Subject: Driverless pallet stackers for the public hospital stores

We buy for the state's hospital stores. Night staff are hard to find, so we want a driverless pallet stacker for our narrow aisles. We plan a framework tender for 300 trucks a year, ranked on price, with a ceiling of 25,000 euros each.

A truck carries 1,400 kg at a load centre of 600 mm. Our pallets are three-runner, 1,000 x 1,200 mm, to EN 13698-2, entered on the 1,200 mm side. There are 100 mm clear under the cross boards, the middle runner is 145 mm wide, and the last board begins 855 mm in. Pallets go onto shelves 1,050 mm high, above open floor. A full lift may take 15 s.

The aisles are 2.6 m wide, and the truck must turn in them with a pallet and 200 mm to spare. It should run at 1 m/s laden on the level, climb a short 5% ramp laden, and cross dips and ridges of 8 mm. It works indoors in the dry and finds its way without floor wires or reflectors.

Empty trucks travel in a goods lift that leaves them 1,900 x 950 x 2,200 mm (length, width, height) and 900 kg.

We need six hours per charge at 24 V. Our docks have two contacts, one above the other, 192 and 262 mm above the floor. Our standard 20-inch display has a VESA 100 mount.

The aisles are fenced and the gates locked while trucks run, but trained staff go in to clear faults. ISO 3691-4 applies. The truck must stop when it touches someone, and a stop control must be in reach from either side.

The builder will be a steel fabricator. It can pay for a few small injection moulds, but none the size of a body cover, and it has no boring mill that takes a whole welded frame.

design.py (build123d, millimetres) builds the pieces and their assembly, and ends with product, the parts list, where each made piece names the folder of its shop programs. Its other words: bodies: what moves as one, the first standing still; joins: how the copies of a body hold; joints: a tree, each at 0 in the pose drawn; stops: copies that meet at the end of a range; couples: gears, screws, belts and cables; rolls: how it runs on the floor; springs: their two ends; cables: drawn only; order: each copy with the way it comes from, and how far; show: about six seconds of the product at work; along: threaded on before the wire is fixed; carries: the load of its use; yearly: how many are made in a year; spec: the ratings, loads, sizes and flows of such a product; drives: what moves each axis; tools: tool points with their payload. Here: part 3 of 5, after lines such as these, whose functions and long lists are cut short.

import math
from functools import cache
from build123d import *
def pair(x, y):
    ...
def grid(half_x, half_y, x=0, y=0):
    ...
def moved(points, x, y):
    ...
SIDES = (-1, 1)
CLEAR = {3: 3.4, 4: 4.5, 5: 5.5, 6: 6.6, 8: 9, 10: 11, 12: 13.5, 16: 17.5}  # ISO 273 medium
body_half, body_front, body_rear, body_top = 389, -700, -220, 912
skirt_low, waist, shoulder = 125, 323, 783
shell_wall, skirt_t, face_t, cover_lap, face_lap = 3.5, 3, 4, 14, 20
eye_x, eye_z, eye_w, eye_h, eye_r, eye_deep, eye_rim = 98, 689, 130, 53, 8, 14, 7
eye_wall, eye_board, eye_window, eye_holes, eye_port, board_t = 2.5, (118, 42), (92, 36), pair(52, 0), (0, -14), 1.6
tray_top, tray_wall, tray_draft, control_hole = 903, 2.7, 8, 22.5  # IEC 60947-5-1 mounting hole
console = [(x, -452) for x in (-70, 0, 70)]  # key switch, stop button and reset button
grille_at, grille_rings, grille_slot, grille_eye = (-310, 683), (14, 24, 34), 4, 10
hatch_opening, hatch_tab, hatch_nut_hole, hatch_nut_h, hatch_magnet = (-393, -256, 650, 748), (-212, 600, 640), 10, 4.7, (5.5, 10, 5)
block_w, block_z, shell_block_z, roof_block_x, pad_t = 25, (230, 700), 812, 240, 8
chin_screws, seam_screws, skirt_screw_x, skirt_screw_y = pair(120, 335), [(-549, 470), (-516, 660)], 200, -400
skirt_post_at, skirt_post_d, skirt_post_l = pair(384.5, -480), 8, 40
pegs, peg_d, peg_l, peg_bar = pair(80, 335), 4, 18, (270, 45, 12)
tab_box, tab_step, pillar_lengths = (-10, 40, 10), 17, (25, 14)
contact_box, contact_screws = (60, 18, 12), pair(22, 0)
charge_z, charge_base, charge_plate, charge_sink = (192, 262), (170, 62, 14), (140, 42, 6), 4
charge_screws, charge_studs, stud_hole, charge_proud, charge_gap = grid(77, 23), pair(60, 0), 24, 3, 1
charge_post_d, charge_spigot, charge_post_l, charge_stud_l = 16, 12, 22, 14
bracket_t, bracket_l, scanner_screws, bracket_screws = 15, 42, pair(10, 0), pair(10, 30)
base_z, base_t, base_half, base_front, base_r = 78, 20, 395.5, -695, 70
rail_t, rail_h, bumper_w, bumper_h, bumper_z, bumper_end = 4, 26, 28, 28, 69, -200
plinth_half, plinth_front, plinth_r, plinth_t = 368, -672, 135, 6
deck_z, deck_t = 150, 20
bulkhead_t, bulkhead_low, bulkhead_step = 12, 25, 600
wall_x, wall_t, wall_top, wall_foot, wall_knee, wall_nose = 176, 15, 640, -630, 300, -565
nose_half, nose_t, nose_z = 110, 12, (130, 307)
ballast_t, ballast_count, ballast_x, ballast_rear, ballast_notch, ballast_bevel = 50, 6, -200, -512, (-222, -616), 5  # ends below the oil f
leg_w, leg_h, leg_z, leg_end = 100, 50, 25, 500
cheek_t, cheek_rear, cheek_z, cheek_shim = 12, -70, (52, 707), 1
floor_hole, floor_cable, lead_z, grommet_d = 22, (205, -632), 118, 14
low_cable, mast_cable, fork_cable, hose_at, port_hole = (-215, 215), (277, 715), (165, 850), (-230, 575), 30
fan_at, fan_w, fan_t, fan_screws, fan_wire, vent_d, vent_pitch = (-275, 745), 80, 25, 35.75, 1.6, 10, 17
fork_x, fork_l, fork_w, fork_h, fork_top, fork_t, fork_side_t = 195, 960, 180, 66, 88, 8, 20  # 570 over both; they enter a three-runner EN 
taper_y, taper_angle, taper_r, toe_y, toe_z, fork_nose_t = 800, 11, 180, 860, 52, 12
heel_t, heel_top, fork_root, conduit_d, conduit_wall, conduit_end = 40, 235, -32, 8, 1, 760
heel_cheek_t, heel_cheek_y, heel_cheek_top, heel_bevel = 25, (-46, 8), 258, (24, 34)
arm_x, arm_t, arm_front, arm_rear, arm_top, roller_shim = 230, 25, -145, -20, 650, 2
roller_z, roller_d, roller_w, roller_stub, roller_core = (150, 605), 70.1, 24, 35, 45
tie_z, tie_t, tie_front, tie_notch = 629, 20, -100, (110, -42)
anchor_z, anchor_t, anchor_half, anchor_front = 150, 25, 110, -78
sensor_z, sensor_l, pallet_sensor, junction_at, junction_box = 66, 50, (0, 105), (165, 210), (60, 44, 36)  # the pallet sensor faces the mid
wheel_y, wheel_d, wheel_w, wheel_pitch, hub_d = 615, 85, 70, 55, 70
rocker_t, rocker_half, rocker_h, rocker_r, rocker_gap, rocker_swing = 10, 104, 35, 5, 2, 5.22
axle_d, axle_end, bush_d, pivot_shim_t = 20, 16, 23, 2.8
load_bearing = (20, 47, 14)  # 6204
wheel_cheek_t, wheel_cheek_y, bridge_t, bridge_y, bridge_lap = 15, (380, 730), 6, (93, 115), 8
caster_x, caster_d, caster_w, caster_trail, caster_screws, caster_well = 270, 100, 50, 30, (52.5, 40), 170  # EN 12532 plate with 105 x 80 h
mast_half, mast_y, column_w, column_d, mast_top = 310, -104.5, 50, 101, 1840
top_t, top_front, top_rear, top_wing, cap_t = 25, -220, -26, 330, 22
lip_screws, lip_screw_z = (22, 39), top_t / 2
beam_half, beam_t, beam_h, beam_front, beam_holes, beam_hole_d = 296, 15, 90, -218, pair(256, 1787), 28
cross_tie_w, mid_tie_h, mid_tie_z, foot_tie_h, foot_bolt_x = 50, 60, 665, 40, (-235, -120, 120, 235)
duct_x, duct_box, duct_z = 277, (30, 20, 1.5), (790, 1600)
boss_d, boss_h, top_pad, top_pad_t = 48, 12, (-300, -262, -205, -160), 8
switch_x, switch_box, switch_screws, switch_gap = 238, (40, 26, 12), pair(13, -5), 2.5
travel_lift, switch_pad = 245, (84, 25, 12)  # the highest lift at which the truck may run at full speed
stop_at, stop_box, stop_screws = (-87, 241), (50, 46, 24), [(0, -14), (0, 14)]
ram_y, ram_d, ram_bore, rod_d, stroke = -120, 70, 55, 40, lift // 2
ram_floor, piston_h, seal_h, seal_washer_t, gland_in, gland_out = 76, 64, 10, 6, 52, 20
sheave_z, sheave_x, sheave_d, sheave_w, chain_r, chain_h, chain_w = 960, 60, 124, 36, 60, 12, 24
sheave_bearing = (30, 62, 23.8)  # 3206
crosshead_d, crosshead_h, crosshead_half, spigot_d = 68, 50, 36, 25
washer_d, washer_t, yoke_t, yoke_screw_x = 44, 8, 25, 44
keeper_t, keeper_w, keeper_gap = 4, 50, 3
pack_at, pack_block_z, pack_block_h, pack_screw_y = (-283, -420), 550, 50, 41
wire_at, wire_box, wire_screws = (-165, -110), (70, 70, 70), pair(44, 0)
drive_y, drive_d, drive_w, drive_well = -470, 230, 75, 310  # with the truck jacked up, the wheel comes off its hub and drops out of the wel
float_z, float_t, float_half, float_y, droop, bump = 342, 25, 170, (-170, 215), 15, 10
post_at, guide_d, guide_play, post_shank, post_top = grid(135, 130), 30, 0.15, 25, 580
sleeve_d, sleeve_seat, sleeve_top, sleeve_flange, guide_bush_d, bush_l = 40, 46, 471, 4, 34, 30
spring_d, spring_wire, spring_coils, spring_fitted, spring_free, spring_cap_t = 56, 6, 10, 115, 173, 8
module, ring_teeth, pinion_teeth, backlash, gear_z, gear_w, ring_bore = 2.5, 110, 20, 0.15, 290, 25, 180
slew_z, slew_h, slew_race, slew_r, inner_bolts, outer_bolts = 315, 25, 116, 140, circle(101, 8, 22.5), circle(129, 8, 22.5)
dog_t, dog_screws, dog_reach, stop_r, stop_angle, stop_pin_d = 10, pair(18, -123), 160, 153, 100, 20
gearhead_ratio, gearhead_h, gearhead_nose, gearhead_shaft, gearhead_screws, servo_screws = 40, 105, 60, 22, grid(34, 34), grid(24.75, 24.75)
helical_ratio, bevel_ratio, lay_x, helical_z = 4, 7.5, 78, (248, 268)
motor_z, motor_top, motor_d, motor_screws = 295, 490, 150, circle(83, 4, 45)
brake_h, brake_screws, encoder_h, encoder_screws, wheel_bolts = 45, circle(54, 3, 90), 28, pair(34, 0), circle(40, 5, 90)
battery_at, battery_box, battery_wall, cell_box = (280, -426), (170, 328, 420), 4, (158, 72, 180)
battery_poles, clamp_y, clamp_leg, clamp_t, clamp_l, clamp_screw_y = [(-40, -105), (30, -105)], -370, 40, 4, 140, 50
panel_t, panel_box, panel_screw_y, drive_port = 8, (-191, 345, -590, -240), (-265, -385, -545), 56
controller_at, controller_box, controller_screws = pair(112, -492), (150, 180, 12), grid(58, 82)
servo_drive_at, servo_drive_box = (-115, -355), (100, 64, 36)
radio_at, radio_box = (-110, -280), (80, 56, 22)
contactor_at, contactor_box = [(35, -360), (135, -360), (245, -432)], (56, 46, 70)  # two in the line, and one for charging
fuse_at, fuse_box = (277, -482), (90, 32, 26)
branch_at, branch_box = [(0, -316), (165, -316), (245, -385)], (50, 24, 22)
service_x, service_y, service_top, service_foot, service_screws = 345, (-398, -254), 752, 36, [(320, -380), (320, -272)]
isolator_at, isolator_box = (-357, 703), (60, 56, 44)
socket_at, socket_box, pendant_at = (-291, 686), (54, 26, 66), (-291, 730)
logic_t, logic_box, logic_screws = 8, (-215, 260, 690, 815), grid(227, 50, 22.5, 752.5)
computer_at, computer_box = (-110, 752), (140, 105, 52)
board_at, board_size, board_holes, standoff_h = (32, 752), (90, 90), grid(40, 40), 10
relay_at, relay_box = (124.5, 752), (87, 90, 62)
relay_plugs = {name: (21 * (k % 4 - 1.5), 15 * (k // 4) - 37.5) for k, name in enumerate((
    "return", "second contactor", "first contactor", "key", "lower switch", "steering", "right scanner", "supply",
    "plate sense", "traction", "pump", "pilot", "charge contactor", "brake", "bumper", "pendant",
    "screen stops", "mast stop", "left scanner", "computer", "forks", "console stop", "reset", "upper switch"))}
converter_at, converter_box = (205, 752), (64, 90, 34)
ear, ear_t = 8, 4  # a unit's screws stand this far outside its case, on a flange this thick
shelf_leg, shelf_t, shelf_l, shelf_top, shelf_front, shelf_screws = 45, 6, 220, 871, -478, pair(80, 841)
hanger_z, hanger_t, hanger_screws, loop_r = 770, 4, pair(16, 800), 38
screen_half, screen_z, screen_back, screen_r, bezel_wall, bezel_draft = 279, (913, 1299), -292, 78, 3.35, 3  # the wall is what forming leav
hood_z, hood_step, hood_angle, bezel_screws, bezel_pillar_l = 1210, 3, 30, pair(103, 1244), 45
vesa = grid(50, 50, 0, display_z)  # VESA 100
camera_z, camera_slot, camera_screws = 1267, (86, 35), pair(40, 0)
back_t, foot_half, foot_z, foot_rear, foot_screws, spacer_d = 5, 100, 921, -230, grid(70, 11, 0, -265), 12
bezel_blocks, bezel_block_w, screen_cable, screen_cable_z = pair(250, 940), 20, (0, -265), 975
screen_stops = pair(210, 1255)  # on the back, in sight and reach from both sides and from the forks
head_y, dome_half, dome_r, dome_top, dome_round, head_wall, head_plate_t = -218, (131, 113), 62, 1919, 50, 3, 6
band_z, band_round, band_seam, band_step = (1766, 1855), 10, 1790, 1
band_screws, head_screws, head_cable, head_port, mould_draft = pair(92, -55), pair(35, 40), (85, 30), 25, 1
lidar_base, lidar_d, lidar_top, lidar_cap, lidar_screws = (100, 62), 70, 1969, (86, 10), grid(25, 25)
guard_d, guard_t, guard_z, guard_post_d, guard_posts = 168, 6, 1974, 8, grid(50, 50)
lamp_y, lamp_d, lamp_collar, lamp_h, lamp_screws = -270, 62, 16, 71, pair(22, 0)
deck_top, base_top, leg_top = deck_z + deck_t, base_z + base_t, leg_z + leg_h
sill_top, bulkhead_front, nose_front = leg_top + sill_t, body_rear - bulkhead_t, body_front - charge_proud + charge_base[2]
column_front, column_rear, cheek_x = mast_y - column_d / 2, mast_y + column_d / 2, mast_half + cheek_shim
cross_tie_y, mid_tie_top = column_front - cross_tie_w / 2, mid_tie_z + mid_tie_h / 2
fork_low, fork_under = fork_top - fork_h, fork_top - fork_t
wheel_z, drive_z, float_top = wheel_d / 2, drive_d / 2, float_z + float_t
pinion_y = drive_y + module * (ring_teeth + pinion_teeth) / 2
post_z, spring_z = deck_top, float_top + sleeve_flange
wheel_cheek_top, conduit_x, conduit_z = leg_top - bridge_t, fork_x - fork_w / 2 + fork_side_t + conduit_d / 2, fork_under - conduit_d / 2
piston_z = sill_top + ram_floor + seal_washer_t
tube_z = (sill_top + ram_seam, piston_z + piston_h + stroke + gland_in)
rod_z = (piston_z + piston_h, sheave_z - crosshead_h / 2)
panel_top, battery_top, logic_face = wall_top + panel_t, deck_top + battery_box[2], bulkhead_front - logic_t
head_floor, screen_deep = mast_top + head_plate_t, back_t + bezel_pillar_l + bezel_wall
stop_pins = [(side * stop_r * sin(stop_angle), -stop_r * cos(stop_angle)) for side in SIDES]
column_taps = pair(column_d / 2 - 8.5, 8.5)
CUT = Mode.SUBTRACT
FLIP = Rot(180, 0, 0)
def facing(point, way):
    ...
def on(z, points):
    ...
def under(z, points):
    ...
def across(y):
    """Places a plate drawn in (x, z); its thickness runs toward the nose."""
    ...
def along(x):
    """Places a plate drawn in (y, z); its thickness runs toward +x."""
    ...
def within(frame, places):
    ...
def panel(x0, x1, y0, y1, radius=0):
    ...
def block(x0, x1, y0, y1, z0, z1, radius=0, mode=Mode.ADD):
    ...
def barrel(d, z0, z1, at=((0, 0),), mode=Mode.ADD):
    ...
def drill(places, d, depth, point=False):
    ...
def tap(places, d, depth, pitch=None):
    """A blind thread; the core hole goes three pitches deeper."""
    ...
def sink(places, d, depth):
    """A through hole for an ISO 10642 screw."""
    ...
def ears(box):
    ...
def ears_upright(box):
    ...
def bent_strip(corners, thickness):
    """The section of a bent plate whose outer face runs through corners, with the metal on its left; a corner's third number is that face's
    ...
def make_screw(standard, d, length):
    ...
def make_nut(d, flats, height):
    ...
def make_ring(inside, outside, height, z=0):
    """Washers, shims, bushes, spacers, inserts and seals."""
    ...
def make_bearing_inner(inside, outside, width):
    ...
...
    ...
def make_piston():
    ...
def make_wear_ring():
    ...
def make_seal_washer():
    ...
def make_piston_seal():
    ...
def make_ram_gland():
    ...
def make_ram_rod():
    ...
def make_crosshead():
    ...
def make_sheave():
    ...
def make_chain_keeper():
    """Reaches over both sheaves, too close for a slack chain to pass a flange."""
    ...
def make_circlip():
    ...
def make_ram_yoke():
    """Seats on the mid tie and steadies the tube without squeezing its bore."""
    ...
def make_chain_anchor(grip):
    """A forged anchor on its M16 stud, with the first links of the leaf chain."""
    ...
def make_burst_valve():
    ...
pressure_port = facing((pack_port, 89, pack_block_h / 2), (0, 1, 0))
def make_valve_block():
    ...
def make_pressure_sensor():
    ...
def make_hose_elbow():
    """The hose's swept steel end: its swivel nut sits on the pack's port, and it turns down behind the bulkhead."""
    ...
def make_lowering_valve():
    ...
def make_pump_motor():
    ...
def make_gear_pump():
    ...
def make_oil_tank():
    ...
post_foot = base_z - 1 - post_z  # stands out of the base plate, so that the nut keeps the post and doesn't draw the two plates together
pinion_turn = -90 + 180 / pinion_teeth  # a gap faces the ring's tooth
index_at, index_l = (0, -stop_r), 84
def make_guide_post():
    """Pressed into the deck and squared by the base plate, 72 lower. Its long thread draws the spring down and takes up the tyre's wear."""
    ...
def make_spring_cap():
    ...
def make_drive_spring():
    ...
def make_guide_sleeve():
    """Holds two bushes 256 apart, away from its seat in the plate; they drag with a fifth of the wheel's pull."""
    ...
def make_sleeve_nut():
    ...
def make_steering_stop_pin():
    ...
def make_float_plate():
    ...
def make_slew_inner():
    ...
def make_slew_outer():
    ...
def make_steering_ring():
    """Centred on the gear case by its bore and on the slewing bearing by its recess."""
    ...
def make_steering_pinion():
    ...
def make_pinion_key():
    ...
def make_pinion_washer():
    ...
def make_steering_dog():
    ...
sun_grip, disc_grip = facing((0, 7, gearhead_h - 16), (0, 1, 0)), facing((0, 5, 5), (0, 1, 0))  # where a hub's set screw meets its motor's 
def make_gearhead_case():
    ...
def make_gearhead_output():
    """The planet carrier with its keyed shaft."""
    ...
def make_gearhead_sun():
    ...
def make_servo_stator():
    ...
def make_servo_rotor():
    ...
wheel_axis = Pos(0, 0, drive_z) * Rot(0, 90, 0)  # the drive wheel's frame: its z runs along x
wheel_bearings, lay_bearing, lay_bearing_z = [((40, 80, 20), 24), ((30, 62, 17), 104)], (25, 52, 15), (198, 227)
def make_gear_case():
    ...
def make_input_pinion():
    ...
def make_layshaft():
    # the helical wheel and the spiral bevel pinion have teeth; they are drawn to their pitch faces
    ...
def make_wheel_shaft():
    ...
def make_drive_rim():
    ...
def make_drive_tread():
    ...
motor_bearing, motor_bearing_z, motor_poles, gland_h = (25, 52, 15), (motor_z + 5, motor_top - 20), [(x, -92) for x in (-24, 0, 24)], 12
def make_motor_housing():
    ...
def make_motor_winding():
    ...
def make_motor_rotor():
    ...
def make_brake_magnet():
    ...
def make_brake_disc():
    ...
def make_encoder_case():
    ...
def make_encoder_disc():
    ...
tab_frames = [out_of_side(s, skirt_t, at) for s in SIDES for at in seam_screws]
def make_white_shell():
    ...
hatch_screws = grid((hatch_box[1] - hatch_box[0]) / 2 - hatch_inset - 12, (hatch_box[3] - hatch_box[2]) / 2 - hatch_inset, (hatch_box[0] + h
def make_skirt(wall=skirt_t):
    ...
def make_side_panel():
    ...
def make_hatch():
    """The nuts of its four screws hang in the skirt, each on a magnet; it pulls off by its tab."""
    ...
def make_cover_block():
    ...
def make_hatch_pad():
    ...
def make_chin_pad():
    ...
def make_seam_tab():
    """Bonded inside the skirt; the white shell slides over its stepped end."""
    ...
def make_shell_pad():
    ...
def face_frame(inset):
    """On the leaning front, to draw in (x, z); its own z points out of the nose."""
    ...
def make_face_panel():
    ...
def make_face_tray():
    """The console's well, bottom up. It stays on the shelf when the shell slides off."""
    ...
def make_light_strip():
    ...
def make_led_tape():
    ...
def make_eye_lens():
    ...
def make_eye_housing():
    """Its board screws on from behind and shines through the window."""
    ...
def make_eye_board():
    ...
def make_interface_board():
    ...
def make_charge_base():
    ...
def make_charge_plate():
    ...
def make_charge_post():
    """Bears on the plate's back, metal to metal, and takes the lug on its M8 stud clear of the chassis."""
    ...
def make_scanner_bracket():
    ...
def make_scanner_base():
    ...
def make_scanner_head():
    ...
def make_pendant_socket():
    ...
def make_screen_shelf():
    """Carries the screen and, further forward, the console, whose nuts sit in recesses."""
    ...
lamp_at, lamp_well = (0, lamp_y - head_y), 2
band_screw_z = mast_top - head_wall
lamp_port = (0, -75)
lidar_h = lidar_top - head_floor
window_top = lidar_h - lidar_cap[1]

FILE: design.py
def make_lidar_window():
    return make_turned([(0, lidar_base[1]), (lidar_d / 2, lidar_base[1]), (lidar_d / 2, window_top), (0, window_top)])


def make_lidar_cap():
    r = lidar_cap[0] / 2
    return make_turned([(0, window_top), (lidar_d / 2, window_top), (r, window_top + 4), (r, lidar_h, 2), (0, lidar_h)])


guard_post_l, pillar_l = guard_z - dome_top, dome_top - head_wall - head_floor
guard_post_profile = [(0, 0), (guard_post_d / 2 - 0.3, 0), (guard_post_d / 2, 0.3), (guard_post_d / 2, guard_post_l - 0.3), (guard_post_d / 2 - 0.3, guard_post_l), (0, guard_post_l)]


def make_guard_post():
    with BuildPart() as post:
        add(make_turned(guard_post_profile))
        tap([*on(guard_post_l, [(0, 0)]), *under(0, [(0, 0)])], 4, 9)
    return post.part


def make_guard_cap():
    with BuildPart() as cap:
        barrel(guard_d, 0, guard_t)
        sink(on(guard_t, guard_posts), 4, guard_t)
    return cap.part


def make_lamp_collar():
    with BuildPart() as collar:
        barrel(lamp_d + 4, -lamp_collar, 0)
        barrel(32, -lamp_well, 0, mode=CUT)
        add(make_lamp_dome(), mode=CUT)
        drill(on(0, lamp_screws), 4, 10)
    return collar.part


def make_lamp_dome():
    r, rim = lamp_d / 2, -lamp_collar
    return make_turned([(0, -lamp_h), (r, -lamp_h, r - 1), (r, rim + 2), (r + 0.6, rim + 2), (r + 0.6, rim + 4), (r - 3, rim + 4), (r - 3, rim), (0, rim)])


# ---------------------------------------------------------------- Battery and controls
clamp_hole_x = wall_x + wall_t + 26
lid_screws = [(clamp_hole_x - battery_at[0], clamp_y + s * clamp_screw_y - battery_at[1]) for s in SIDES]
lid_t, battery_plug = 14, (-60, -145)
cell_slots = [(0, (cell_box[1] + 2) * (k - 1.5), battery_wall + (cell_box[2] + 8) * level) for level in range(2) for k in range(4)]


def make_battery_case():
    w, l, h = battery_box
    with BuildPart() as case:
        block(-w / 2, w / 2, -l / 2, l / 2, 0, h - lid_t, 6)
        block(battery_wall - w / 2, w / 2 - battery_wall, battery_wall - l / 2, l / 2 - battery_wall, battery_wall, h, 2, CUT)
    return case.part


def make_battery_lid():
    w, l, h = battery_box
    with BuildPart() as lid:
        block(-w / 2, w / 2, -l / 2, l / 2, h - lid_t, h, 6)
        block(battery_wall - w / 2, w / 2 - battery_wall, battery_wall - l / 2, l / 2 - battery_wall, h - lid_t - 10, h - lid_t, 2)
        add(make_battery_manager(), mode=CUT)
        barrel(22, h, h + 16, battery_poles)
        barrel(16, h, h + 8, [battery_plug])
        drill(on(h, lid_screws), 8, lid_t - 1)
    return lid.part


def make_cell_pack():
    """Eight 3.2 V cells in series, strapped into one block."""
    w, t, h = cell_box
    with BuildPart() as pack:
        for _, y, z in cell_slots:
            block(-w / 2, w / 2, y - t / 2, y + t / 2, z, z + h, 3)
            barrel(18, z + h, z + h + 8, pair(48, y))
        for _, y, z in cell_slots[0::4]:
            block(-w / 2 + 8, w / 2 - 8, y, -y, z + 10, z + h - 10)
    return pack.part


def make_battery_manager():
    under_lid = battery_box[2] - lid_t
    with BuildPart() as manager:
        block(-70, 70, -40, 120, under_lid - 24, under_lid, 4)
    return manager.part


def make_battery_clamp():
    with BuildPart() as angle:
        block(0, clamp_leg, -clamp_l / 2, clamp_l / 2, 0, clamp_t)
        block(0, clamp_t, -clamp_l / 2, clamp_l / 2, 0, clamp_leg)
        drill(on(clamp_t, [(26, s * clamp_screw_y) for s in SIDES]), CLEAR[8], clamp_t)
        drill([facing((0, s * clamp_screw_y, 26), (-1, 0, 0)) for s in SIDES], CLEAR[8], clamp_t)
    return angle.part


panel_units = [(servo_drive_at, servo_drive_box), (radio_at, radio_box), *((at, contactor_box) for at in contactor_at), (fuse_at, fuse_box), *((at, branch_box) for at in branch_at)]
panel_unit_screws = [p for at, box in panel_units for p in moved(ears(box), *at)] + service_screws
service_units = [(isolator_at, isolator_box), (socket_at, socket_box)]
service_unit_screws = [p for at, box in service_units for p in moved(ears_upright(box), *at)]
controller_holes = [p for at in controller_at for p in moved(controller_screws, *at)]
panel_screws = [(s * (wall_x + wall_t / 2), y) for s in SIDES for y in panel_screw_y]
panel_ports, servo_port = moved(battery_poles, *battery_at), (70, pinion_y)
logic_unit_screws = [*moved(ears(computer_box), *computer_at), *moved(ears_upright(relay_box), *relay_at), *moved(ears_upright(converter_box), *converter_at)]


def make_power_panel():
    with BuildPart() as plate:
        with BuildSketch():
            add(panel(panel_box[0] - 6, *panel_box[1:], 10))
            with Locations((0, drive_y)):
                Circle(drive_port / 2, mode=CUT)
            with Locations(*panel_ports, servo_port):
                Circle(port_hole / 2, mode=CUT)
        extrude(amount=panel_t)
        sink(on(panel_t, panel_screws), 6, panel_t)
        drill(on(panel_t, controller_holes), 6, panel_t)
        drill(on(panel_t, panel_unit_screws), 4, panel_t)
    return plate.part


def make_service_panel():
    """Stands behind the hatch: knob and sockets are on its face, and every stud is behind it."""
    section = bent_strip([(service_x - service_foot, panel_top), (service_x, panel_top, 2 * ear_t), (service_x, service_top)], ear_t)
    with BuildPart() as plate:
        extrude(across(service_y[1]) * section, service_y[1] - service_y[0])
        with BuildSketch(Plane.YZ.offset(service_x)):
            for at, (w, h, _) in service_units:
                with Locations(at):
                    RectangleRounded(w + 1, h + 1, 2)
            with Locations(pendant_at):
                Circle(control_hole / 2)
        extrude(amount=-ear_t, mode=CUT)
        drill(within(along(service_x), on(0, service_unit_screws)), 4, ear_t)
        drill(on(panel_top + ear_t, service_screws), CLEAR[4], ear_t)
    return plate.part


def make_logic_panel():
    with BuildPart() as plate:
        extrude(panel(*logic_box, 6), logic_t)
        drill(on(logic_t, logic_screws), CLEAR[6], logic_t)
        drill(on(logic_t, logic_unit_screws), 4, logic_t)
        drill(on(logic_t, moved(board_holes, *board_at)), 3, logic_t)
    return plate.part


def make_standoff(d, flats, length, stud):
    with BuildPart() as standoff:
        add(make_nut(d, flats, length))
        barrel(d, 0, max(3, length - 10))
        barrel(d, -stud, 0)
    return standoff.part


controller_h, pole_h = 50, 12
controller_poles = [(-50 + 25 * k, -45) for k in range(5)]


def make_controller(poles):
    w, l, t = controller_box
    with BuildPart() as controller:
        block(-w / 2, w / 2, -l / 2, l / 2, 0, t, 6)
        block(4 - w / 2, w / 2 - 4, 18 - l / 2, l / 2 - 18, t, controller_h, 10)
        barrel(16, controller_h, controller_h + pole_h, controller_poles[:poles])
        block(-30, 30, 38, 62, controller_h, controller_h + pole_h, 4)  # keyed 35-way signal plug
        drill(on(t, controller_screws), CLEAR[6], t)
    return controller.part


def make_unit(box, screws, poles=(), plugs=(), fins=0):
    """A bought case on a flange, with stud terminals, plugs or cooling fins on top."""
    w, l, h = box
    reach_x, reach_y = max(w / 2, screws[1][0] + 6), max(l / 2, screws[1][1] + 6)
    with BuildPart() as unit:
        block(-reach_x, reach_x, -reach_y, reach_y, 0, ear_t, 3)
        block(-w / 2, w / 2, -l / 2, l / 2, ear_t, h, 3)
        for k in range(fins):
            x = (k - (fins - 1) / 2) * 8
            block(x - 2, x + 2, 0, l / 2, h - 8, h, mode=CUT)
        if poles:
            barrel(14, h, h + pole_h, poles)
        for x, y in plugs:
            block(x - 8, x + 8, y - 6, y + 6, h, h + 8, 1.5)
        drill(on(ear_t, screws), CLEAR[4], ear_t)
    return unit.part


service_poles, terminal_fuse_h = pair(15, 0), 16


def make_flush_unit(box):
    """A bought case that goes through a panel, with its flange in front and two studs behind."""
    w, l, h = box
    with BuildPart() as unit:
        block(-w / 2, w / 2, -l / 2 - ear - 5, l / 2 + ear + 5, 0, ear_t, 3)
        block(-w / 2, w / 2, -l / 2, l / 2, -h, 0, 3)
        barrel(14, -h - pole_h, -h, service_poles)
        drill(on(ear_t, ears_upright(box)), CLEAR[4], ear_t)
    return unit.part


def make_isolator():
    with BuildPart() as switch:
        add(make_flush_unit(isolator_box))
        barrel(44, ear_t, ear_t + 4)
        block(-6, 6, -22, 22, ear_t, ear_t + 16, 4)
    return switch.part


def make_charge_socket():
    w, l, _ = socket_box
    with BuildPart() as socket:
        add(make_flush_unit(socket_box))
        block(-w / 2, w / 2, -l / 2, l / 2, ear_t, 10, 3)
        block(3 - w / 2, w / 2 - 3, 3 - l / 2, l / 2 - 3, -25, 10, 1, CUT)
    return socket.part


def make_charge_fuse():
    back = -socket_box[2] - pole_h
    with BuildPart() as fuse:
        barrel(20, back - terminal_fuse_h, back, service_poles[:1])
    return fuse.part


def make_fan():
    with BuildPart() as fan:
        block(-fan_w / 2, fan_w / 2, -fan_w / 2, fan_w / 2, 0, fan_t, 4)
        barrel(fan_w - 4, 0, fan_t, mode=CUT)
        barrel(32, 2, fan_t)
        with PolarLocations(0, 7):
            with Locations(Pos(27, 0, fan_t / 2) * Rot(40, 0, 0)):
                Box(24, 20, 1.2)
        drill(on(fan_t, grid(fan_screws, fan_screws)), CLEAR[4], fan_t)
    return fan.part


def make_fan_guard():
    eyes = grid(fan_screws, fan_screws)
    with BuildPart() as guard:
        with BuildSketch():
            for r in range(37, 8, -7):
                Circle(r + fan_wire / 2)
                Circle(r - fan_wire / 2, mode=CUT)
            for turn in (45, 135):
                Rectangle(math.dist(eyes[0], eyes[-1]), fan_wire, rotation=turn)
            with Locations(*eyes):
                Circle(CLEAR[4] / 2 + fan_wire)
                Circle(CLEAR[4] / 2, mode=CUT)
        extrude(amount=fan_wire)
    return guard.part


def make_speaker():
    return make_turned([(37, 0), (42, 0), (42, 4), (24, 16), (24, 26), (0, 26), (0, 10), (12, 12)])


def make_barrel_sensor(length):
    """An M12 x 1 sensor; its face is at z = 0."""
    return make_turned([(0, -length - 8), (4, -length - 8), (4, -length), (6, -length), (6, 0), (0, 0)])


def make_flat_unit(box, screws):
    w, l, h = box
    with BuildPart() as unit:
        block(-w / 2, w / 2, -l / 2, l / 2, 0, h, 3)
        drill(on(h, screws), CLEAR[4], h)
    return unit.part


def make_stop_case():
    with BuildPart() as case:
        add(make_flat_unit(stop_box, stop_screws))
        drill(on(stop_box[2], stop_screws), 8, 5)
    return case.part


def make_stop_pad():
    w, l, h = stop_box
    with BuildPart() as pad:
        extrude(along(w / 2) * panel(2 - l / 2, l / 2 - 2, 1.5, h - 0.5, 9), 13)
        fillet(pad.edges().group_by(Axis.X)[-1], 5)
    return pad.part


def make_wire_encoder():
    w, l, h = wire_box
    with BuildPart() as encoder:
        block(-w / 2 - 16, w / 2 + 16, -l / 2, l / 2, 0, 4, 4)
        block(-w / 2, w / 2, -l / 2, l / 2, 4, h, 4)
        barrel(12, h, h + 14, [(0, wire_eye[1] - wire_at[1])])
        drill(on(4, wire_screws), CLEAR[5], 4)
    return encoder.part


loop_y = (-heel_t - junction_box[2] / 2, -heel_t - junction_box[2] / 2 - 2 * loop_r)


junction_port = facing((0, -junction_box[1] / 2, junction_box[2] / 2), (0, -1, 0))


def make_junction_box():
    with BuildPart() as box:
        add(make_unit(junction_box, ears(junction_box)))
        drill([junction_port], 16, 10)
    return box.part


def make_cable_hanger():
    with BuildPart() as hanger:
        extrude(along(0) * bent_strip([(body_rear, hanger_z + 45), (body_rear, hanger_z, 2 * hanger_t), (loop_y[1] + 20, hanger_z)], hanger_t), 28, both=True)
        drill([facing((x, body_rear, z), (0, -1, 0)) for x, z in hanger_screws], CLEAR[6], hanger_t)
        drill(under(hanger_z, [(0, loop_y[1])]), 16, hanger_t)
    return hanger.part


# ---------------------------------------------------------------- Where the copies stand
HOME = Location()
TO_X = Rot(0, 90, 0)
fork_xs = [s * fork_x for s in SIDES]
load_frames = [Pos(x, wheel_y + s * wheel_pitch, wheel_z) * TO_X for x in fork_xs for s in SIDES]
pivot_frames = [Pos(x, wheel_y, wheel_z) * TO_X for x in fork_xs]
caster_frames = on(0, casters)
caster_wheels = [frame * Pos(0, caster_trail, caster_d / 2) * TO_X for frame in caster_frames]
column_frames = [Pos(s * mast_half, mast_y, 0) * Rot(0, 0, s * 90) for s in SIDES]
lip_frames = [Pos(s * mast_half, column_rear, mast_top - lip_screw_z) * Rot(0, 180 * (s > 0), 0) for s in SIDES]
roller_frames = [Pos(s * (arm_x + arm_t + roller_shim), roller_y(z), z) * Rot(0, s * 90, 0) for s in SIDES for z in roller_z]
sheave_frames = [Pos(s * sheave_x, ram_y, sheave_z) * Rot(0, s * 90, 0) for s in SIDES]
boss_frames = [facing((s * (cheek_x + cheek_t), cross_tie_y, mid_tie_z), (s, 0, 0)) for s in SIDES]
mast_anchors, carriage_anchors = on(mid_tie_top, pair(sheave_x, ram_y - chain_r)), on(anchor_z + anchor_t, pair(sheave_x, ram_y + chain_r))
ram_axis, drive_axis, pinion_axis = Pos(0, ram_y), Pos(0, drive_y), Pos(0, pinion_y)
pinion_frame, servo_frame = pinion_axis * Pos(0, 0, gear_z) * Rot(0, 0, pinion_turn), pinion_axis * Pos(0, 0, float_top + gearhead_h)
port_frame = Location(Plane((port_x, ram_y, sill_top + ram_port_z), x_dir=(0, -1, 0), z_dir=(-1, 0, 0)))
post_frames = within(drive_axis, on(0, post_at))
pack_frame, battery_frame = Pos(*pack_at, pack_block_z), Pos(*battery_at, deck_top)
screen_frame, head_frame, logic_frame = across(screen_back), Pos(0, head_y, mast_top), across(logic_face)
eye_frames = within(face_frame(shell_wall + face_t), on(0, pair(eye_x, eye_z)))
charge_frames = [across(nose_front) * Pos(0, z) for z in charge_z]
screen_stop_frames = within(screen_frame, under(0, screen_stops))
stop_frame = Location(Plane((-cheek_x - cheek_t, *stop_at), x_dir=(0, -1, 0), z_dir=(-1, 0, 0)))
switch_frames = [Pos(*lower_switch, lower_switch_z), Pos(*upper_switch, mast_top - top_t) * Rot(0, 180, 0)]

junction_frame, lamp_frame = across(-heel_t) * Pos(*junction_at), Pos(0, lamp_y, band_z[0])
brake_frame, encoder_frame = drive_axis * Pos(0, 0, motor_top), drive_axis * Pos(0, 0, motor_top + brake_h)
clamp_frame, board_frame = Pos(wall_x + wall_t, clamp_y, battery_top), logic_frame * Pos(*board_at)
service_frame, console_frames = along(service_x), on(shelf_top + tray_wall, console)
isolator_frame, socket_frame, pendant_frame = within(service_frame, on(0, [isolator_at, socket_at, pendant_at]))
peg_frame = face_frame(shell_wall + pad_t)
contact_frame = peg_frame * Pos(0, peg_bar_low + peg_bar[1], -peg_bar[2] / 2) * Rot(-90, 0, 0)
pad_frame = face_frame(shell_wall) * Pos(0, peg_bar_low + peg_bar[1] + contact_box[2] / 2) * Rot(0, 180, 0)
scanner_z = base_top + bracket_t
nut_h, thin_nut_h, washer_h = 14.8, 8, 3  # M16


def each(frames, *places):
    return [frame * place for frame in frames for place in places]


def up(z):
    return Pos(0, 0, z)


def down(z):
    return Pos(0, 0, z) * FLIP


end_washers = [*each(roller_frames, down(-arm_t - roller_shim)), *each(sheave_frames, up(sheave_bearing[2] / 2)), ram_axis * up(sheave_z + crosshead_h / 2 + keeper_t)]
spring_top = spring_z + spring_fitted + spring_cap_t
SOCKET, SUNK, BUTTON, GRUB = "ISO4762", "ISO10642", "ISO7380", "ISO4026"
# Every screw in steel on the wheels, the drive, the mast, the carriage and the ram goes in with medium thread locker, and so do the
#   guide posts' and sleeves' nuts, the piston and the gland.
screws = {
    "Pivot set screw": (GRUB, 6, 16, on(wheel_z + axle_d / 2 + 15.975, [(x + s * (leg_w + wheel_cheek_t) / 2, wheel_y) for x in fork_xs for s in SIDES])),
    "Caster screw": (SOCKET, 10, 25, each(caster_frames, *under(deck_z - 10, grid(*caster_screws)))),
    "Rail screw": (SUNK, 4, 12, [facing((*point, base_z + base_t / 2), way) * up(rail_t) for point, way in rail_screws]),
    "Scanner screw": (SOCKET, 4, 30, within(up(base_z), scanner_feet)),
    "Scanner base screw": (SUNK, 4, 25, each(within(up(base_top), scanner_frames), *under(0, scanner_screws))),
    "Foot bolt": (SOCKET, 12, 55, on(sill_top + foot_tie_h, foot_bolts)),
    "Mast bolt": (SUNK, 16, 50, each(boss_frames, up(boss_h))),
    "Cap screw": (SUNK, 8, 35, each(column_frames, *on(mast_top + cap_t, column_taps))),
    "Lip screw": (SUNK, 6, 40, each(lip_frames, *(facing((x, top_rear - column_rear, 0), (0, 1, 0)) for x in lip_screws))),
    "Switch screw": (SOCKET, 4, 20, each(switch_frames, *on(switch_box[2], switch_screws))),
    "Stop screw": (SOCKET, 4, 30, within(stop_frame, on(stop_box[2] - 5, stop_screws))),
    "Washer screw": (SUNK, 10, 25, each(end_washers, up(washer_t))),
    "Junction screw": (SOCKET, 4, 12, within(junction_frame, on(ear_t, ears(junction_box)))),
    "Piston screw": (SUNK, 8, 16, [ram_axis * down(piston_z - seal_washer_t)]),
    "Ram screw": (SUNK, 10, 65, [ram_axis * down(leg_z)]),
    "Yoke screw": (SUNK, 8, 90, [facing((s * yoke_screw_x, ram_y + ram_d / 2 + 2, mid_tie_z), (0, 1, 0)) for s in SIDES]),
    "Pack screw": (SUNK, 10, 30, within(along(-wall_x), on(0, pack_screws))),
    "Wire encoder screw": (SOCKET, 5, 16, on(sill_top + 4, moved(wire_screws, *wire_at))),
    "Hanger screw": (SOCKET, 6, 12, [facing((x + fork_cable[0], body_rear + hanger_t, z), (0, 1, 0)) for x, z in hanger_screws]),
    "Wheel bolt": (SOCKET, 12, 25, within(drive_axis * wheel_axis, under(-20, wheel_bolts))),
    "Ring bolt": (SOCKET, 8, 65, within(drive_axis, on(slew_z + slew_h, inner_bolts))),
    "Slew bolt": (SOCKET, 8, 45, within(drive_axis, on(float_top, outer_bolts))),
    "Dog screw": (SOCKET, 8, 25, within(drive_axis, under(gear_z - dog_t, dog_screws))),
    "Gearhead screw": (SOCKET, 6, 25, within(pinion_axis, on(float_top + 10, gearhead_screws))),
    "Pinion screw": (SUNK, 8, 20, [pinion_frame * down(-6)]),
    "Servo screw": (SOCKET, 4, 16, within(servo_frame, on(7, servo_screws))),
    "Sun set screw": (GRUB, 5, 6, [pinion_axis * up(float_top) * sun_grip * up(5.995)]),
    "Disc set screw": (GRUB, 3, 3, [encoder_frame * disc_grip * up(2.995)]),
    "Motor screw": (SOCKET, 6, 25, within(drive_axis, on(motor_z + 10, motor_screws))),
    "Brake screw": (SOCKET, 6, 55, within(brake_frame, on(brake_h, brake_screws))),
    "Encoder screw": (SOCKET, 4, 10, within(encoder_frame, on(2, encoder_screws))),
    "Clamp screw": (SOCKET, 8, 16, [*within(along(wall_x + wall_t), on(clamp_t, clamp_screws)), *within(battery_frame, on(battery_box[2] + clamp_t, lid_screws))]),
    "Panel screw": (SUNK, 6, 20, on(panel_top, panel_screws)),
    "Controller screw": (SOCKET, 6, 20, on(panel_top + controller_box[2], controller_holes)),
    "Unit screw": (SOCKET, 4, 12, on(panel_top + ear_t, panel_unit_screws)),
    "Service screw": (SOCKET, 4, 10, within(service_frame, on(ear_t, service_unit_screws))),
    "Logic unit screw": (SOCKET, 4, 10, within(logic_frame, on(ear_t, logic_unit_screws))),
    "Logic panel screw": (SOCKET, 6, 20, within(logic_frame, on(0, logic_screws))),
    "Board screw": (BUTTON, 3, 6, [*within(board_frame, on(standoff_h + board_t, board_holes)), *each(eye_frames, *under(-eye_deep - board_t, eye_holes))]),
    "Fan screw": (SOCKET, 4, 35, within(across(bulkhead_front), on(fan_t + fan_wire, grid(fan_screws, fan_screws, *fan_at)))),
    "Shelf screw": (SOCKET, 8, 16, within(across(bulkhead_front), on(shelf_t, shelf_screws))),
    "Cover screw": (BUTTON, 5, 20, within(across(body_rear), under(0, cover_screws))),
    "Hatch screw": (BUTTON, 5, 8, within(side_frame(1), on(skirt_t, hatch_screws))),
    "Skirt screw": (BUTTON, 4, 10, [*each(nose_pillars, up(pillar_lengths[0] + skirt_t)), *each(side_pillars, up(pillar_lengths[1] + skirt_t))]),
    "Seam screw": (BUTTON, 4, 10, each(tab_frames, up(skirt_t))),
    "Chin screw": (BUTTON, 4, 20, within(face_frame(0), on(0, chin_screws))),
    "Contact screw": (SOCKET, 4, 20, within(contact_frame, on(contact_box[2], contact_screws))),
    "Charge base screw": (SUNK, 4, 25, each(charge_frames, *on(charge_base[2], charge_screws))),
    "Charge plate screw": (SUNK, 6, 16, each(charge_frames, *on(charge_base[2] - charge_sink + charge_plate[2], charge_studs))),
    "Screen screw": (BUTTON, 4, 12, within(screen_frame, under(0, vesa + moved(camera_screws, 0, camera_z)))),
    "Bezel screw": (BUTTON, 5, 12, within(screen_frame, under(0, bezel_blocks))),
    "Bezel face screw": (BUTTON, 4, 10, within(screen_frame, on(screen_deep, bezel_screws))),
    "Screen foot screw": (SOCKET, 6, 65, on(foot_z + back_t, foot_screws)),
    "Lidar screw": (SUNK, 5, 12, within(head_frame, under(0, lidar_screws))),
    "Guard screw": (SUNK, 4, 12, within(head_frame, [*under(0, guard_posts), *on(guard_z + guard_t - mast_top, guard_posts)])),
    "Band screw": (SOCKET, 4, 10, within(head_frame, under(band_screw_z - mast_top, band_screws))),
    "Lamp screw": (BUTTON, 4, 10, within(lamp_frame, on(head_wall, lamp_screws))),
    "Head screw": (SOCKET, 6, 35, within(head_frame, under(-top_t, head_screws))),
}


grommets = {  # hole, wall, places and the plate that each snaps into
    "Plinth bush": (grommet_d, plinth_t, plinth_ports, "Plinth"),
    "Deck bush": (floor_hole, deck_t, on(deck_top, pair(*floor_cable)), "Deck"),
    "Bulkhead bush": (port_hole, bulkhead_t, within(across(bulkhead_front), on(0, [low_cable, mast_cable, fork_cable, hose_at])), "Bulkhead"),
    "Cheek bush": (12, cheek_t, [along(-cheek_x) * Pos(*stop_lead)], "Left cheek"),
    "Top bush": (head_port, top_t, within(head_frame, under(-top_t, [head_cable])), "Top plate"),
    "Head bush": (head_port, head_plate_t, within(head_frame, on(head_plate_t, [lamp_port])), "Head plate"),
    "Panel bush": (port_hole, panel_t, on(panel_top, [*panel_ports, servo_port]), "Power panel"),
    "Drive bush": (drive_port, panel_t, [drive_axis * up(panel_top)], "Power panel"),
    "Back bush": (port_hole, back_t, within(screen_frame, under(0, [(screen_cable[0], screen_cable_z)])), "Screen back"),
    "Foot bush": (floor_hole, back_t, on(foot_z + back_t, [screen_cable]), "Screen back"),
    "Shelf bush": (floor_hole, shelf_t, on(shelf_top, [screen_cable]), "Screen shelf"),
}


def laid(piece, places):
    return [place * piece for place in places]


def driven(name):
    standard, d, length, places = screws[name]
    return laid(make_screw(standard, d, length), places)


def snapped(name):
    hole, wall, places, _ = grommets[name]
    return laid(make_grommet(hole, wall), places)


computer_plugs = [*((x, -30) for x in range(-60, 61, 20)), (60, -14)]
drive_plugs, converter_plugs = [(x, -18) for x in (-30, 0, 30)] + [(30, -5)], pair(16, -25)
coil_plug, radio_plug = (0, 14), (20, -20)
fork_sensors = [*((x, nose_rear, sensor_z) for x in fork_xs), (pallet_sensor[0], 0, pallet_sensor[1])]


def stud_pair(box):
    return pair(box[0] / 2 - 12, -8)


if __name__ == "__main__":
    assembly = Compound(children=[
        up(base_z) * make_base_plate(),  # Base plate-1
        up(base_top) * make_plinth(),  # Plinth-1
        up(deck_z) * make_deck(),  # Deck-1
        *laid(make_ballast_plate(), [up(deck_top + k * ballast_t) for k in range(ballast_count)]),  # Ballast plate
        across(body_rear) * make_bulkhead(),  # Bulkhead-1
        *laid(make_wall(), [along(-wall_x - wall_t), along(wall_x)]),  # Wall
        across(nose_front + nose_t) * make_nose_plate(),  # Nose plate-1
        peg_frame * make_peg_bar(),  # Peg bar-1
        *laid(make_pin(peg_d, peg_l), within(peg_frame, on(pad_t - 1 - peg_l, pegs))),  # Shell peg
        contact_frame * make_flat_unit(contact_box, contact_screws),  # Shell contact-1
        *laid(make_pin(skirt_post_d, skirt_post_l), on(skirt_low - 0.1 - skirt_post_l, skirt_post_at)),  # Skirt post
        *laid(make_standoff(4, 7, pillar_lengths[0], 8), nose_pillars),  # Nose pillar
        *laid(make_standoff(4, 7, pillar_lengths[1], 8), side_pillars),  # Side pillar
        *laid(make_leg(), on(leg_z, pair(fork_x, body_rear))),  # Leg
        Pos(0, ram_y, leg_z) * make_leg_tie(),  # Leg tie-1
        up(leg_top) * make_sill(),  # Sill-1
        *laid(make_leg_pad(), on(leg_top, [(-cheek_x, ram_y), (leg_pad_x, ram_y)])),  # Leg pad
        along(cheek_x) * make_right_cheek(),  # Right cheek-1
        along(-cheek_x - cheek_t) * make_left_cheek(),  # Left cheek-1
        *laid(make_wheel_cheek(), [along(x + d) for x in fork_xs for d in (-leg_w / 2 - wheel_cheek_t, leg_w / 2)]),  # Wheel cheek
        *laid(make_bridge(), each(on(wheel_cheek_top, pair(fork_x, wheel_y)), Rot(0, 0, 180), HOME)),  # Bridge
        up(base_top - rail_h) * make_bumper_rail(),  # Bumper rail-1
        up(bumper_z) * make_bumper(),  # Bumper-1
        *laid(make_scanner_bracket(), within(up(base_top), scanner_frames)),  # Scanner bracket
        *laid(make_scanner_base(), within(up(scanner_z), scanner_frames)),  # Scanner base
        *laid(make_scanner_head(), within(up(scanner_z), scanner_frames)),  # Scanner head
        *laid(make_rocker_plate(), [along(x + d) * Pos(wheel_y, wheel_z) for x in fork_xs for d in (-rocker_x - rocker_t, rocker_x)]),  # Rocker plate
        *laid(make_ring(axle_d, bush_d + 0.02, rocker_t), each(pivot_frames, down(-rocker_x), up(rocker_x))),  # Rocker bush
        *laid(make_ring(axle_d + 0.1, 28, pivot_shim_t), each(pivot_frames, down(pivot_shim_t - leg_w / 2), up(leg_w / 2 - pivot_shim_t))),  # Pivot shim
        *laid(make_pivot_pin(), pivot_frames),  # Pivot pin
        *laid(make_load_axle(), load_frames),  # Load axle
        *laid(make_ring(axle_d + 0.1, 28, rocker_gap), each(load_frames, down(-wheel_w / 2), up(wheel_w / 2))),  # Wheel shim
        *laid(make_load_hub(), each(load_frames, up(-wheel_w / 2))),  # Load hub
        *laid(make_load_tyre(), each(load_frames, up(-wheel_w / 2))),  # Load tyre
        *laid(make_bearing_inner(*load_bearing), each(load_frames, up(-wheel_w / 2), down(wheel_w / 2))),  # Load bearing inner
        *laid(make_bearing_outer(*load_bearing), each(load_frames, up(-wheel_w / 2), down(wheel_w / 2))),  # Load bearing outer
        *laid(make_caster_plate(), caster_frames),  # Caster plate
        *laid(make_caster_fork(), caster_frames),  # Caster fork
        *laid(make_caster_core(), caster_wheels),  # Caster core
        *laid(make_caster_tread(), caster_wheels),  # Caster tread
        *laid(make_column(), each(column_frames, up(sill_top))),  # Column
        *laid(make_mast_cap(), each(column_frames, up(mast_top))),  # Mast cap
        *laid(make_mast_lip(), lip_frames),  # Mast lip
        up(mast_top - top_t) * make_top_plate(),  # Top plate-1
        up(mast_top) * make_top_pad(),  # Top pad-1
        up(lower_switch_z - switch_pad[2]) * make_switch_pad(),  # Switch pad-1
        across(beam_front + beam_t) * make_top_beam(),  # Top beam-1
        *laid(make_gusset(), [along(-beam_half), along(beam_half - beam_t)]),  # Gusset
        Pos(0, cross_tie_y, mid_tie_z) * make_mid_tie(),  # Mid tie-1
        Pos(0, cross_tie_y, sill_top) * make_foot_tie(),  # Foot tie-1
        Pos(duct_x, column_front - duct_box[1] / 2, duct_z[0]) * make_cable_duct(),  # Cable duct-1
        *laid(make_mast_boss(), boss_frames),  # Mast boss
        *laid(make_ring(17, 30, cheek_shim), each(boss_frames, down(-cheek_t))),  # Mast shim
        *laid(make_flat_unit(switch_box, switch_screws), switch_frames),  # Lift switch
        stop_frame * make_stop_case(),  # Mast stop case-1
        stop_frame * make_stop_pad(),  # Mast stop pad-1
        Pos(*wire_at, sill_top) * make_wire_encoder(),  # Height encoder-1
        Pos(fork_cable[0], 0) * make_cable_hanger(),  # Cable hanger-1
        Pos(fork_cable[0], loop_y[1], hanger_z + hanger_t) * make_cable_gland(),  # Cable gland-1
        across(0) * make_heel_plate(),  # Heel plate-1
        *laid(make_heel_cheek(), [along(-fork_x - fork_w / 2 - heel_cheek_t), along(fork_x + fork_w / 2)]),  # Heel cheek
        *laid(make_carriage_arm(), [along(-arm_x - arm_t), along(arm_x)]),  # Carriage arm
        up(tie_z) * make_carriage_tie(),  # Carriage tie-1
        up(anchor_z) * make_anchor_plate(),  # Anchor plate-1
        *laid(make_fork_top(), on(fork_under, pair(fork_x, 0))),  # Fork top
        *laid(make_left_fork_side(), on(0, pair(fork_x, 0))),  # Left fork side
        *laid(make_right_fork_side(), on(0, pair(fork_x, 0))),  # Right fork side
        *laid(make_fork_nose(), within(across(nose_rear), on(0, pair(fork_x, 0)))),  # Fork nose
        *laid(make_fork_conduit(), within(across(conduit_end), on(0, pair(conduit_x, conduit_z)))),  # Fork conduit
        *laid(make_conduit_bush(), [facing((s * conduit_x, y, conduit_z), (0, way, 0)) for s in SIDES for y, way in ((fork_root, -1), (conduit_end, 1))]),  # Conduit bush
        *laid(make_barrel_sensor(sensor_l), [facing((x, y, z), (0, 1, 0)) for x, y, z in fork_sensors]),  # Fork sensor
        *laid(make_nut(12, 18, 6), [*(facing((x, y - t, z), (0, -1, 0)) for (x, y, z), t in zip(fork_sensors, (fork_nose_t, fork_nose_t, heel_t))), drive_axis * Pos(*index_at, float_top)]),  # Sensor nut
        junction_frame * make_junction_box(),  # Junction box-1
        junction_frame * junction_port * make_cable_gland(),  # Cable gland-2
        *laid(make_roller_stub(), roller_frames),  # Roller stub
        *laid(make_roller_ring(), roller_frames),  # Roller ring
        *laid(make_ring(roller_stub + 0.1, 45, roller_shim), each(roller_frames, up(-roller_shim))),  # Roller shim
        *laid(make_end_washer(), end_washers),  # End washer
        ram_axis * up(sill_top) * make_ram_base(),  # Ram base-1
        ram_axis * up(tube_z[0]) * make_ram_tube(),  # Ram tube-1
        ram_axis * up(tube_z[1]) * make_ram_gland(),  # Ram gland-1
        ram_axis * up(tube_z[1] + gland_out - 6) * make_ring(rod_d, 50.1, 7),  # Rod wiper-1
        ram_axis * up(piston_z) * make_piston(),  # Piston-1
        ram_axis * up(piston_z) * make_piston_seal(),  # Piston seal-1
        ram_axis * up(piston_z) * make_wear_ring(),  # Wear ring-1
        ram_axis * down(piston_z) * make_seal_washer(),  # Seal washer-1
        ram_axis * up(rod_z[0]) * make_ram_rod(),  # Ram rod-1
        ram_axis * up(mid_tie_z - yoke_t / 2) * make_ram_yoke(),  # Ram yoke-1
        port_frame * make_ring(14.2, 20, port_ring_t),  # Port ring-1
        port_frame * up(port_ring_t) * make_burst_valve(),  # Burst valve-1
        ram_axis * up(sheave_z) * TO_X * make_crosshead(),  # Crosshead-1
        ram_axis * up(sheave_z + crosshead_h / 2) * make_chain_keeper(),  # Chain keeper-1
        *laid(make_sheave(), sheave_frames),  # Sheave
        *laid(make_bearing_inner(*sheave_bearing), each(sheave_frames, up(-sheave_bearing[2] / 2))),  # Sheave bearing inner
        *laid(make_bearing_outer(*sheave_bearing), each(sheave_frames, up(-sheave_bearing[2] / 2))),  # Sheave bearing outer
        *laid(make_circlip(), each(sheave_frames, up(sheave_bearing[2] / 2))),  # Circlip
        *laid(make_chain_anchor(mid_tie_h), mast_anchors),  # Mast chain anchor
        *laid(make_chain_anchor(anchor_t), carriage_anchors),  # Carriage chain anchor
        *laid(make_nut(16, 24, thin_nut_h), [*mast_anchors, *carriage_anchors, *each(post_frames, up(spring_top + washer_h + nut_h))]),  # Lock nut
        *laid(make_nut(16, 24, nut_h), [*each(mast_anchors, down(-mid_tie_h)), *each(carriage_anchors, down(-anchor_t)), *each(post_frames, up(spring_top + washer_h)), *each(post_frames, down(post_z + post_foot - washer_h))]),  # Nut
        pack_frame * make_valve_block(),  # Valve block-1
        pack_frame * make_lowering_valve(),  # Lowering valve-1
        pack_frame * make_pump_motor(),  # Pump motor-1
        pack_frame * make_gear_pump(),  # Gear pump-1
        pack_frame * make_oil_tank(),  # Oil tank-1
        pack_frame * make_pressure_sensor(),  # Pressure sensor-1
        pack_frame * Pos(pressure_port.position) * make_hose_elbow(),  # Hose elbow-1
        *laid(make_guide_post(), each(post_frames, up(post_z))),  # Guide post
        *laid(make_drive_spring(), each(post_frames, up(spring_z))),  # Drive spring
        *laid(make_spring_cap(), each(post_frames, up(spring_z + spring_fitted))),  # Spring cap
        *laid(make_ring(17, 30, washer_h), each(post_frames, up(spring_top))),  # Spring washer
        *laid(make_ring(17, 30, washer_h), each(post_frames, down(post_z + post_foot))),  # Post washer
        *laid(make_guide_sleeve(), each(post_frames, up(float_top))),  # Guide sleeve
        *laid(make_ring(guide_d, guide_bush_d + 0.04, bush_l), each(post_frames, up(post_z + droop), down(sleeve_top))),  # Guide bush
        *laid(make_sleeve_nut(), each(post_frames, down(float_z))),  # Sleeve nut
        drive_axis * up(float_z) * make_float_plate(),  # Float plate-1
        *laid(make_steering_stop_pin(), within(drive_axis, on(float_top, stop_pins))),  # Steering stop pin
        drive_axis * Pos(*index_at) * down(gear_z + 2) * make_barrel_sensor(index_l),  # Steering index sensor-1
        drive_axis * up(slew_z) * make_slew_outer(),  # Slew outer ring-1
        drive_axis * up(slew_z) * make_slew_inner(),  # Slew inner ring-1
        drive_axis * up(gear_z) * make_steering_ring(),  # Steering ring-1
        drive_axis * up(gear_z - dog_t) * make_steering_dog(),  # Steering dog-1
        pinion_frame * make_steering_pinion(),  # Steering pinion-1
        pinion_frame * make_pinion_key(),  # Pinion key-1
        pinion_frame * FLIP * make_pinion_washer(),  # Pinion washer-1
        pinion_frame * make_gearhead_output(),  # Gearhead output-1
        pinion_axis * up(float_top) * make_gearhead_case(),  # Gearhead case-1
        pinion_axis * up(float_top) * make_gearhead_sun(),  # Gearhead sun-1
        servo_frame * make_servo_stator(),  # Steering stator-1
        servo_frame * make_servo_rotor(),  # Steering rotor-1
        drive_axis * make_gear_case(),  # Gear case-1
        drive_axis * make_input_pinion(),  # Input pinion-1
        drive_axis * Pos(lay_x, 0) * make_layshaft(),  # Layshaft-1
        *laid(make_bearing_inner(*lay_bearing), [drive_axis * Pos(lay_x, 0, z) for z in lay_bearing_z]),  # Layshaft bearing inner
        *laid(make_bearing_outer(*lay_bearing), [drive_axis * Pos(lay_x, 0, z) for z in lay_bearing_z]),  # Layshaft bearing outer
        drive_axis * wheel_axis * make_wheel_shaft(),  # Wheel shaft-1
        drive_axis * wheel_axis * up(wheel_bearings[0][1]) * make_bearing_inner(*wheel_bearings[0][0]),  # Main bearing cone-1
        drive_axis * wheel_axis * up(wheel_bearings[0][1]) * make_bearing_outer(*wheel_bearings[0][0]),  # Main bearing cup-1
        drive_axis * wheel_axis * up(wheel_bearings[1][1]) * make_bearing_inner(*wheel_bearings[1][0]),  # Tail bearing cone-1
        drive_axis * wheel_axis * up(wheel_bearings[1][1]) * make_bearing_outer(*wheel_bearings[1][0]),  # Tail bearing cup-1
        drive_axis * wheel_axis * up(12) * make_ring(48, 62, 8),  # Wheel shaft seal-1
        drive_axis * wheel_axis * make_drive_rim(),  # Drive rim-1
        drive_axis * wheel_axis * make_drive_tread(),  # Drive tread-1
        drive_axis * make_motor_housing(),  # Traction housing-1
        drive_axis * make_motor_winding(),  # Traction stator-1
        drive_axis * make_motor_rotor(),  # Traction rotor-1

        *laid(make_bearing_inner(*motor_bearing), [drive_axis * up(z) for z in motor_bearing_z]),  # Motor bearing inner
        *laid(make_bearing_outer(*motor_bearing), [drive_axis * up(z) for z in motor_bearing_z]),  # Motor bearing outer
        brake_frame * make_brake_magnet(),  # Brake magnet-1
        brake_frame * make_brake_disc(),  # Brake disc-1
        encoder_frame * make_encoder_case(),  # Traction encoder-1
        encoder_frame * make_encoder_disc(),  # Encoder disc-1
        battery_frame * make_battery_case(),  # Battery case-1
        battery_frame * make_battery_lid(),  # Battery lid-1
        battery_frame * make_cell_pack(),  # Cell pack-1
        battery_frame * make_battery_manager(),  # Battery manager-1
        clamp_frame * make_battery_clamp(),  # Battery clamp-1
        up(wall_top) * make_power_panel(),  # Power panel-1
        Pos(*controller_at[0], panel_top) * make_controller(5),  # Traction controller-1
        Pos(*controller_at[1], panel_top) * make_controller(4),  # Pump controller-1
        Pos(*servo_drive_at, panel_top) * make_unit(servo_drive_box, ears(servo_drive_box), plugs=drive_plugs, fins=11),  # Steering drive-1
        Pos(*radio_at, panel_top) * make_unit(radio_box, ears(radio_box), plugs=[radio_plug]),  # Radio-1
        *laid(make_unit(contactor_box, ears(contactor_box), stud_pair(contactor_box), [coil_plug]), on(panel_top, contactor_at)),  # Contactor
        Pos(*fuse_at, panel_top) * make_unit(fuse_box, ears(fuse_box), stud_pair(fuse_box)),  # Main fuse-1
        Pos(*branch_at[0], panel_top) * make_unit(branch_box, ears(branch_box), stud_pair(branch_box)),  # Steering fuse-1
        Pos(*branch_at[1], panel_top) * make_unit(branch_box, ears(branch_box), stud_pair(branch_box)),  # Logic fuse-1
        Pos(*branch_at[2], panel_top) * make_unit(branch_box, ears(branch_box), stud_pair(branch_box)),  # Sense fuse-1
        make_service_panel(),  # Service panel-1
        isolator_frame * make_isolator(),  # Isolator-1
        socket_frame * make_charge_socket(),  # Charge socket-1
        socket_frame * make_charge_fuse(),  # Charge fuse-1
        pendant_frame * make_pendant_socket(),  # Pendant socket-1
        across(bulkhead_front) * make_logic_panel(),  # Logic panel-1
        logic_frame * Pos(*computer_at) * make_unit(computer_box, ears(computer_box), plugs=computer_plugs, fins=15),  # Navigation computer-1
        logic_frame * Pos(*relay_at) * make_unit(relay_box, ears_upright(relay_box), plugs=relay_plugs.values()),  # Safety relay-1
        logic_frame * Pos(*converter_at) * make_unit(converter_box, ears_upright(converter_box), plugs=converter_plugs, fins=7),  # Converter-1
        *laid(make_standoff(3, 5.5, standoff_h, 5), within(board_frame, on(0, board_holes))),  # Standoff
        board_frame * up(standoff_h) * make_interface_board(),  # Interface board-1
        across(bulkhead_front) * Pos(*fan_at) * make_fan(),  # Fan-1
        across(bulkhead_front) * Pos(*fan_at, fan_t) * make_fan_guard(),  # Fan guard-1
        make_white_shell(),  # White shell-1
        make_skirt(),  # Skirt-1
        *laid(make_side_panel(), [side_frame(-1, skirt_t), side_frame(1, 2 * skirt_t)]),  # Side panel
        side_frame(1) * make_hatch(),  # Hatch-1
        *laid(make_nut(5, 8, hatch_nut_h), within(side_frame(1), under(0, hatch_screws))),  # Hatch nut
        *laid(make_hatch_pad(), within(side_frame(1, skirt_t), on(-pad_t, hatch_screws))),  # Hatch pad
        *laid(make_chin_pad(), within(peg_frame, on(0, pegs + chin_screws))),  # Chin pad
        *laid(make_ring(*hatch_magnet), within(side_frame(1), under(-hatch_nut_h, hatch_screws))),  # Hatch magnet
        *laid(make_seam_tab(), tab_frames),  # Seam tab
        *laid(make_ring(4, 5, 6, -6), each(tab_frames, up(skirt_t - shell_wall))),  # Insert M4
        pad_frame * make_shell_pad(),  # Shell pad-1
        *laid(make_cover_block(), skirt_blocks + shell_blocks),  # Cover block
        *laid(make_ring(5, 6, 8, -8), [*each(skirt_blocks + shell_blocks, FLIP), *within(screen_frame, under(back_t, bezel_blocks))]),  # Insert M5
        side_frame(-1, skirt_t) * Pos(*grille_at) * make_speaker(),  # Speaker-1
        make_face_panel(),  # Face panel-1
        up(tray_top) * Rot(0, 180, 0) * make_face_tray(),  # Face tray-1
        face_frame(shell_wall) * make_light_strip(),  # Light strip-1
        face_frame(shell_wall + face_t) * make_led_tape(),  # LED tape-1
        *laid(make_eye_lens(), eye_frames),  # Eye lens
        *laid(make_eye_housing(), eye_frames),  # Eye housing
        *laid(make_eye_board(), each(eye_frames, up(-eye_deep - board_t))),  # Eye board
        *laid(make_ring(3, 4, 4, -4), each(eye_frames, *under(-eye_deep, eye_holes))),  # Insert M3
        *laid(make_charge_base(), charge_frames),  # Charge base
        *laid(make_charge_plate(), each(charge_frames, up(charge_base[2] - charge_sink))),  # Charge plate
        *laid(make_charge_post(), each(charge_frames, *on(0, charge_studs))),  # Charge post
        *laid(make_nut(8, 13, 6.8), each(charge_frames, *under(-charge_post_l, charge_studs))),  # Charge nut
        make_screen_shelf(),  # Screen shelf-1
